Subject: Hand-held bar chime for primary music lessons

Hello,

We supply primary schools with classroom instruments. Teachers ask us for a small bar chime: a row of ringing notes hung under a bar, with its own mallet. A child holds the bar in one hand and plays with the other, either one note at a time or in a shimmering run. There is no stand and nothing to set up. We expect to sell 20,000 sets a year.

Our lesson cards have twelve steps, so we need twelve notes, rising from left to right. They needn't form a scale, but they should sound bright: nothing below 3 kHz or above 12 kHz. Children aim badly. A blow 8 mm off centre must still land on one note only, and in a run the mallet mustn't drop through between the notes.

Hanging at rest, the chime must fit our class trays: 330 mm long, 210 mm high and 30 mm deep at most. The mallet may be up to 250 mm long. Six-year-olds hold it at arm's length, so the whole set must stay under 320 g.

It will be used indoors, by sticky hands, and wiped with a damp cloth. Reckon with 100 runs a day for a school year of 200 days. For toy safety, every hung note and the head of the mallet must stay on under the 90 N pull of EN 71-1, held for 10 s.

We want the set to cost no more than 5 euros to make. The maker is a general toy and instrument firm. It moulds plastics, presses, turns and drills metal, has a joinery and a finishing shop, and buys in castings, stock sections, fasteners, springs, textiles and plating.

Please send us a design that we can take to them.

Kind regards,
Purchasing, classroom instruments

---

**What the lesson asks of the chime**

Three demands pull against each other. Twelve notes must be far enough apart for poor aim, yet fit in 330 mm. They must be heavy enough to ring, yet leave the set under 320 g. And each must hang freely, yet hold 90 N.

In play the hanging carries little more than the note's own weight, under 0.15 N. The pull test is therefore the load case for the hanging, and 20,000 runs a year are the wear case.

**Tubes that ring high and weigh little**

Open tubes ring in bending at f = 3.56·k·c/L², where k = √(D² + d²)/4. I aim at about 10 mm outside, and the nearest standard pipe size is 10.2 mm with a 1.6 mm wall. Its bore is 7 mm, so k = 3.09 mm. With c = 5,050 m/s in aluminium:

- 127 mm long: 3.4 kHz
- 72 mm long: 10.7 kHz

Twelve lengths in equal steps of 5 mm cover that range. Each step raises the pitch by between 1.4 and 2.3 semitones, so this is a run and not a tuned scale, as the brief allows.

The tubes add up to 1,194 mm. At 43.2 mm² and 2.7 g/cm³, less the holes, that is 138 g.

| Tube material | At the 320 g limit | Verdict |
|---|---|---|
| Aluminium 6063-T6 | 1.6 mm wall fits, 138 g | Chosen; it anodises brightly and can be dyed gold |
| Steel | wall cut to about 0.6 mm | Thin edge on the cord; needs plating against damp |
| Brass | wall cut to about 0.6 mm | Thin edge on the cord; dearer metal |

**Spacing for a child's aim**

The mallet's ball is 20 mm across. At a pitch of 24.5 mm, a ball that is centred on one tube clears the next by 24.5 − 5.1 − 10 = 9.4 mm, which covers the 8 mm error. At a pitch of 20 mm only 4.9 mm would be left. The gap between resting tubes is 14.3 mm, so the 20 mm ball would ride over it if the tubes stood still. The tubes hang freely, though, and a child who presses can push them apart. Each need yield only (20 − 14.3)/2 = 2.85 mm, and 100 mm below the hole in the bar that takes about 0.15 × 2.85/100 = 0.004 N, so even a light press lets the ball through. What counts in a run is therefore how far in the hand goes. The ball touches a tube when its centre is 10 + 5.1 = 15.1 mm in front of the row's middle plane, and drops through only when its centre reaches that plane. That depth is the child's room for error. A stop that keeps the ball within it has still to be added, and then tried with children.

The row is 269.5 mm between its end tubes. A 300 mm bar puts the centres of the end holes 15.25 mm from its ends.

**Hanging each note by itself**

| Option | Result |
|---|---|
| One cord laced through the whole row | One break lets the row down, and cord can creep from note to note |
| Screw eyes under the bar | 240,000 more bought parts a year |
| A separate loop through bar and tube | Chosen: no hardware, and a break drops one tube |

Each loop is 1.5 mm twisted polyester. It goes through the bar from front to back and through both walls of the tube. The bar is 23 mm thick and the tube 10.2 mm, so the legs form a narrow V. This centres the tube under the bar and resists twisting, but leaves it free to swing along the row.

The tops hang 20 mm below the wood. A tube swings about 5 to 8 degrees before it meets a resting neighbour (14.3 mm at 152 to 102 mm below the hole in the bar). The neighbour then rings too, which suits a run. It spoils a single note, though, and that stays open: the buyer has yet to say whether a neighbour may ring along. A tooth between the tubes would only make them tip about it, and a tighter hold would dull the ring.

The best place for the cross holes would be the node, at 22.4% of the length: 28 mm down on the longest tube and 16 mm on the shortest. That means twelve drilling positions and twelve sizes of loop. The cost aim decides against it. Every hole is 10 mm below the top, for one jig and one loop, and I give up some sustain.

**Where the knot goes**

The knot is about 5 mm across and 10 mm long. Left on the back, it would bring the depth to 23 + 1.5 + 5 = 29.5 mm, and children could pick at it. So each 3.5 mm hole is counterbored from the back, 6 mm wide and 16 mm deep. The pocket takes the knot and a 3 mm tail at each end. It leaves 7 mm of wood in front and 7 mm below.

**A bar for a small hand**

The bar is 40 mm high. Above the pockets 27 mm of solid wood is left to hold, clear of the cords. In pine, at about 0.5 g/cm³, it weighs 135 g. Beech at 0.7 would weigh 189 g and take the set to about 335 g, over the limit.

**Pulling at 90 N**

- Tube: each wall takes 45 N on a 1.5 mm cord. With the countersink, 1.35 mm of wall is left to bear: 45/(1.5 × 1.35) = 22 MPa, far below the alloy's yield.
- Wood, splitting along the row: 90/(23 × 18.5) = 0.2 MPa, about a tenth of what pine bears across the grain.
- Wood under the cord: 45/(1.5 × 7) = 4.3 MPa on average, near pine's crushing strength across the grain. It is higher at the rim, where the cord will leave a dent.
- Cord: I estimate 250 N at a knot, against 45 N in each leg.

**A mallet without a thick lump**

A wooden dowel with a glued ball needs turning, gluing and varnishing, and the 90 N would rest on the glue. A moulded mallet needs none of that, but a solid 20 mm ball cools slowly and draws voids. Cooling time grows with the square of the thickness, so it would take (20/12)² = 2.8 times as long as even a solid 12 mm knob.

I mould it in two shots of yellow polypropylene. The stick ends in a ribbed 12 mm knob, and the head is moulded over it with a 4 mm wall. The knob is far wider than the 4.6 mm neck, so the head can't slide off: 90 N puts 90/16.6 = 5.4 MPa on the neck and 90/96 = 0.9 MPa on the knob's shoulder, and polypropylene yields at about 30 MPa. The shaft tapers from 6.5 mm at the grip, and the mallet is 219.8 mm long.

**Pieces and processes at 20,000 sets**

| Piece | Material | Process | What it asks of the shape |
|---|---|---|---|
| Bar, 1 | Pine, varnished | Planed, sawn, routed, drilled from the front, counterbored from the back | Grain lengthwise, even pitch, one radius round both faces |
| Tubes, 12 lengths | Aluminium 6063-T6 | Stock pipe sawn to stops, drilled and countersunk in one jig, tumbled, anodised and dyed gold | One section, one hole position, open ends that drain |
| Mallet stick, 1 | Polypropylene | First shot, two-plate mould parted along the axis | Round shape, 3° draft in the grooves, gate flat hidden by the head |
| Mallet head, 1 | Polypropylene | Second shot over the stick | Even wall, gate on a 4 mm flat at the crown |
| Loops, 12 | Polyester cord | Bought on the spool, cut with a hot knife | Holes wider than two cords, for the threading needle |

Pipe, cord, timber, granulate and varnish are bought in; no piece is bought ready-made.

**Tying the row level**

1. Clamp the varnished bar and lay the tubes against a 20 mm spacer, longest at the left.
2. Thread a 200 mm cord through each tube and its hole. About 110 mm goes round the loop, 50 mm into the knot and 20 mm into each tail.
3. Tie a double fisherman's knot behind the bar, tight against the spacer.
4. Trim the tails to 3 mm and pull the front leg until the knot lies in its pocket.
5. Remove the spacer, see that the tops are level, tug each tube and sweep the row.
6. Fold the tubes against the bar and pack the mallet with it.

**Check against the brief**

| Target | Verdict |
|---|---|
| Twelve notes, rising from the left | Met |
| 3 to 12 kHz | Met by calculation, 3.4 to 10.7 kHz; such short tubes ring a little lower |
| Blow 8 mm off centre lands on one note | Open. Met for the ball, which clears the next tube by 9.4 − 8 = 1.4 mm; but even a light blow off centre can swing the struck tube into its neighbour, which then rings too. Unless the buyer allows that, the hanging must change |
| Ball doesn't drop through | Not met if the child presses; a run has 15.1 mm of depth to stray in, but the tubes give way, and a hand that goes further in takes the ball through. The row or the mallet needs a stop that keeps the ball in front, which isn't in the model yet; then to be tested with children |
| 330 × 210 × 30 mm at rest | Met, 300 × 187 × 26 mm over the cords |
| Mallet up to 250 mm | Met, 219.8 mm |
| Under 320 g | Met, about 281 g plus a little cord |
| 90 N on notes and mallet head | To be tested; the cord and knot are only estimated |
| 20,000 runs | To be tested, for wear of the cord at the rims |
| Damp cloth, sticky hands | To be tested; varnish and anodising serve it |
| 5 euros | Not costed; pine, one stock pipe, one drill jig and loops without hardware serve it, but twelve hand-tied knots a set work against it; the tying has to be timed and every piece priced before release |

Weak spots, of which the first, third and last stay open:

- The stick is slender. With the head held fast, 1.5 N sideways at the far end of the grip gives 1.5 × 195/9.6 = 30 MPa at the neck, about where polypropylene yields. In play the head is free, but a child can bend the stick on purpose, so the neck must be made thicker, for a bending load still to be settled.
- The holes are off the nodes, which shortens the ring.
- A tube struck off centre can swing into its neighbour and spoil a single note.
- The bar is drilled from both faces.
- Level tops depend on hand-tied knots.
- A ball that is pressed into the row drops through, until a stop is added.

design.py (build123d, millimetres) builds the pieces and their assembly, and ends with product, the parts list, where each made piece names the folder of its shop programs. Its other words: bodies: what moves as one, the first standing still; joins: how the copies of a body hold; joints: a tree, each at 0 in the pose drawn; holds_by: the pair that keeps a setting, or hand, or load; loose: taken away before the rest moves; cables: drawn only; order: each copy with the way it comes from, and how far; show: about six seconds of the product at work; stands: false if it is held, hung or bolted down; mounted: what a wall, door or bench holds; slack: loose by nature, but captive; beside: lies by the product; yearly: how many are made in a year; spec: the ratings, loads, sizes and flows of such a product; turn: leaves its place by turning.

FILE: design.py
from math import cos, exp, pi, radians, sin, sqrt, tan

from build123d import *


NOTES, PITCH = 12, 24.5

BAR_LENGTH, BAR_HEIGHT = 300, 40
BAR_THICK = 23
BAR_CORNER, BAR_EASE = 1.5, 1
BAR_HOLE, BAR_HOLE_UP = 3.5, 10
POCKET_D, POCKET_DEPTH = 6, 16  # each hole is counterbored from the back to take its loop's knot

TUBE_D = 10.2  # DN6 (1/8 inch) pipe, the stock size next to 10
TUBE_WALL = 1.6
LONGEST, STEP = 127, 5
TUBE_HOLE, TUBE_HOLE_DOWN = 3.8, 10
TUBE_SINK = 4.3  # a countersink breaks the rim that lies on the cord
GAP = 20  # from the bar to the tops of the tubes

CORD_D = 1.5
KNOT_D, KNOT_LENGTH, TAIL = 5, 10, 3  # a double fisherman's knot, pulled tight

MALLET_LENGTH, BALL_D, GRIP_D, NECK_D, NECK_BLEND = 220, 20, 6.5, 4.5, 2
SHOULDER = 11  # the ball is too thick for one shot, and is moulded over the stick to this far behind its centre
KNOB_D, GROOVE_WIDTH, GROOVE_PITCH, RIB_ROUND, DRAFT = 12, 2, 4.5, 0.6, 3  # the stick's ribbed end fills the head and locks it on
GATE_FLAT = 4  # stick and head are each gated on a flat at the tip, so that no scar stands out of the round
MALLET_X, MALLET_UP = 92, 46  # the ball's centre, from the middle of the bar's top

XS = [(i - (NOTES - 1) / 2) * PITCH for i in range(NOTES)]
LENGTHS = [LONGEST - i * STEP for i in range(NOTES)]
BAR_Z = LONGEST + GAP
PIVOT_Z = BAR_Z + BAR_HOLE_UP
MALLET_Z = BAR_Z + BAR_HEIGHT + MALLET_UP


def make_bar():
    """Origin in the middle of the underside; the grain runs along x."""
    with BuildPart() as bar:
        with BuildSketch(Plane.XZ):
            RectangleRounded(BAR_LENGTH, BAR_HEIGHT, BAR_CORNER, align=(Align.CENTER, Align.MIN))
        extrude(amount=BAR_THICK / 2, both=True)
        fillet(bar.faces().filter_by(Axis.Y).edges(), BAR_EASE)
        with Locations(*[Plane((x, BAR_THICK / 2, BAR_HOLE_UP), z_dir=(0, 1, 0)) for x in XS]):
            CounterBoreHole(BAR_HOLE / 2, POCKET_D / 2, POCKET_DEPTH)
    return bar.part


def make_tube(length):
    """Origin in the middle of the top end."""
    with BuildPart() as tube:
        with BuildSketch():
            Circle(TUBE_D / 2)
            Circle(TUBE_D / 2 - TUBE_WALL, mode=Mode.SUBTRACT)
        extrude(amount=-length)
        with Locations(*[Plane((0, side * TUBE_D / 2, -TUBE_HOLE_DOWN), z_dir=(0, side, 0)) for side in (-1, 1)]):
            CounterSinkHole(TUBE_HOLE / 2, TUBE_SINK / 2, depth=TUBE_D / 2, counter_sink_angle=90)
    return tube.part


def make_mallet():
    """The stick. Origin at the ball's centre; the shaft points to -x, and flares at 45 degrees into the head's shoulder."""
    grip, apex = BALL_D / 2 - MALLET_LENGTH + GRIP_D / 2, BALL_D / sqrt(2)
    with BuildPart() as stick:
        with BuildSketch() as profile:
            Polygon((grip, -GRIP_D / 2), (0, -NECK_D / 2), (0, NECK_D / 2), (grip, GRIP_D / 2), align=None)
            Polygon((-apex, 0), (-SHOULDER, SHOULDER - apex), (-SHOULDER, apex - SHOULDER), align=None)
            fillet(profile.vertices().filter_by_position(Axis.X, -apex, -SHOULDER).group_by(Axis.X)[0], NECK_BLEND)
            with Locations((grip, 0)):
                Circle(GRIP_D / 2)
            Circle(KNOB_D / 2)
            with Locations((-GROOVE_PITCH / 2, NECK_D / 2), (GROOVE_PITCH / 2, NECK_D / 2)):
                Trapezoid(GROOVE_WIDTH, (KNOB_D - NECK_D) / 2, 90 + DRAFT, align=(Align.CENTER, Align.MIN), mode=Mode.SUBTRACT)
            split(bisect_by=Plane.XZ, keep=Keep.BOTTOM)
            fillet([v for v in profile.vertices() if v.X > -KNOB_D / 2 and v.Y > NECK_D / 4], RIB_ROUND)
        revolve(axis=Axis.X)
        split(bisect_by=Plane.YZ.offset(sqrt(KNOB_D ** 2 - GATE_FLAT ** 2) / 2), keep=Keep.BOTTOM)
    return stick.part


def make_mallet_head():
    """A smooth, closed ball that runs out in a cone of 45 degrees toward the stick. Origin at its centre."""
    stick = make_mallet()
    with BuildPart() as head:
        with BuildSketch():
            Circle(BALL_D / 2)
            Rectangle(BALL_D / 2, BALL_D / 2, rotation=135, align=Align.MIN)
            split(bisect_by=Plane.XZ, keep=Keep.BOTTOM)
        revolve(axis=Axis.X)
        split(bisect_by=Plane.YZ.offset(-SHOULDER))
        split(bisect_by=Plane.YZ.offset(sqrt(BALL_D ** 2 - GATE_FLAT ** 2) / 2), keep=Keep.BOTTOM)
        add(stick, mode=Mode.SUBTRACT)
    return head.part


if __name__ == "__main__":
    tubes = [Pos(x, 0, LONGEST) * make_tube(length) for x, length in zip(XS, LENGTHS)]
    assembly = Compound(children=[
        Pos(0, 0, BAR_Z) * make_bar(),  # Bar-1
        tubes[0],  # Tube 127-1
        tubes[1],  # Tube 122-1
        tubes[2],  # Tube 117-1
        tubes[3],  # Tube 112-1
        tubes[4],  # Tube 107-1
        tubes[5],  # Tube 102-1
        tubes[6],  # Tube 97-1
        tubes[7],  # Tube 92-1
        tubes[8],  # Tube 87-1
        tubes[9],  # Tube 82-1
        tubes[10],  # Tube 77-1
        tubes[11],  # Tube 72-1
        Pos(MALLET_X, 0, MALLET_Z) * make_mallet(),  # Mallet-1
        Pos(MALLET_X, 0, MALLET_Z) * make_mallet_head(),  # Mallet head-1
    ])

TUBES = [f"Tube {length}-1" for length in LENGTHS]
MALLET = ["Mallet-1", "Mallet head-1"]
CHIMES = [f"chime {i + 1}" for i in range(NOTES)]
SWINGS = [f"swing {i + 1}" for i in range(NOTES)]

STRIKE_Y = -sqrt((BALL_D + TUBE_D) ** 2 - PITCH ** 2) / 2
STRIKE_Z, SLANT, REACH = 66, 15, 450
SWAY_ALONG, SWAY_BACK = 5, 16
HAND_AT = [MALLET_X - STRIKE_Y / 2 * tan(radians(SLANT)), STRIKE_Y / 2, (MALLET_Z + STRIKE_Z) / 2]
START = XS[0] - 1.5 * PITCH - (2 * HAND_AT[0] - MALLET_X)
END = START + (NOTES + 2) * PITCH


def knot(x):
    """The knot's two ends; it lies in the pocket, a tail's length from the floor."""
    y, z = BAR_THICK / 2 - POCKET_DEPTH + TAIL, PIVOT_Z - (POCKET_D - KNOT_D) / 2
    return [["bar", [x, end, z], [0, -1, 0]] for end in (y + KNOT_LENGTH, y)]


def leg(chime, hole):
    """The cord from the mouth of a hole in the bar to the tube: body, distance from the middle plane, height, and the way on, inward and upward."""
    top, bottom = PIVOT_Z - (hole - CORD_D) / 2, LONGEST - TUBE_HOLE_DOWN + (TUBE_HOLE - CORD_D) / 2
    wide, narrow = (BAR_THICK + CORD_D) / 2, (TUBE_D + CORD_D) / 2
    slope = (wide - narrow) / (BAR_Z - bottom)
    return [
        ("bar", wide - CORD_D, top, -1, 0),
        ("bar", wide, top - CORD_D, 0, -1),
        ("bar", wide, BAR_Z + CORD_D, 0, -1),
        ("bar", wide - slope * CORD_D, BAR_Z - CORD_D, slope, -1),
        (chime, narrow + slope * CORD_D, bottom + CORD_D, slope, -1),
        (chime, narrow - CORD_D, bottom, 1, 0),
    ]


def loop(x, chime):
    """The cord runs from the knot out of the bar's hole, down the front, through both walls of the tube, up the back and into the pocket."""
    front = [[body, [x, -y, z], [0, inward, up]] for body, y, z, inward, up in leg(chime, BAR_HOLE)]
    back = [[body, [x, y, z], [0, inward, -up]] for body, y, z, inward, up in reversed(leg(chime, POCKET_D))]
    rear, fore = knot(x)
    return [fore, *front, *back, rear]


def sweep_at(beat):
    move = {"play.slide": min(START + beat * PITCH / 2, END)}
    for i, swing in enumerate(SWINGS):
        age = max(beat - 2 * (i + 1), 0)
        sway = exp(-age / 12) * sin(age * pi / 3)
        move |= {f"{swing}.tilt": round(-SWAY_ALONG * sway, 2), f"{swing}.lean": round(-SWAY_BACK * sway, 2)}
    return {"move": move, "seconds": 0.1, "steady": True}


product = {
    "name": "Twelve-note bar chime with mallet",
    "yearly": 20000,
    "pieces": {
        "Bar": {"folder": "bar", "material": "pine", "finish": "pine"},
        # The tubes' gold is a dyed anodic coat, not a plating
        **{f"Tube {length}": {"folder": f"tube_{length}", "material": "aluminium 6063-T6", "finish": "gold"} for length in LENGTHS},
        "Mallet": {"folder": "mallet", "material": "PP", "finish": "#fdf53c plastic"},
        "Mallet head": {"folder": "mallet_head", "material": "PP", "finish": "#fdf53c plastic"},
    },
    "bodies": {"bar": ["Bar-1"], "mallet": MALLET, **{chime: [tube] for chime, tube in zip(CHIMES, TUBES)}},
    "joins": [["Mallet head-1", "Mallet-1", "overmould"]],
    # Each cord is cut 200 long and tied over a spacer as thick as the gap: about 110 go round the loop, 50 into the knot and 20 into each tail.
    "cables": [*({"d": CORD_D, "finish": "white cord", "through": loop(x, chime)} for x, chime in zip(XS, CHIMES)),
               *({"d": KNOT_D, "finish": "white cord", "through": knot(x)} for x in XS)],
    "joints": [
        # A tube swings freely on its loop, along the row until it meets its neighbour.
        *({"name": swing, "type": "ball", "on": "bar", "moves": chime, "at": [x, 0, PIVOT_Z], "axis": [0, 0, 1], "slack": True}
          for swing, chime, x in zip(SWINGS, CHIMES, XS)),
        {"name": "play", "type": "turn-slide", "on": "bar", "moves": "mallet", "at": HAND_AT, "axis": [1, 0, 0],
         "about": [cos(radians(SLANT)), sin(radians(SLANT)), 0], "range": {"slide": [-REACH, END], "turn": [0, 180]}, "loose": True, "holds_by": "hand"},
    ],
    "order": [
        {"put": ["Bar-1"]},
        {"put": TUBES, "from": [0, 0, -1], "travel": 30},  # each is laid against a spacer, threaded and tied on
        {"group": "mallet", "steps": [{"put": ["Mallet-1"]}, {"put": ["Mallet head-1"], "from": [1, 0, 0], "travel": 30}]},  # in the second mould
        {"put": ["@mallet"], "from": [0, 0, 1], "travel": 30},  # it is only packed with the chime
    ],
    "show": [
        {"move": {"play.slide": START, "play.turn": 180}, "seconds": 1.2},
        *(sweep_at(beat) for beat in range(1, 2 * NOTES + 17)),
        {"move": {"play.slide": 0, "play.turn": 0, **{f"{swing}.{way}": 0 for swing in SWINGS for way in ("tilt", "lean")}}, "seconds": 1},
    ],
    "stands": False,
    "mounted": ["Bar-1"],  # nothing is fixed to a wall: the player holds the bar
    "beside": MALLET,
    "spec": {"size": [BAR_LENGTH, None, None], "loads": [{"on": TUBES[0], "newtons": 90, "way": [0, 0, -1]}]},
}
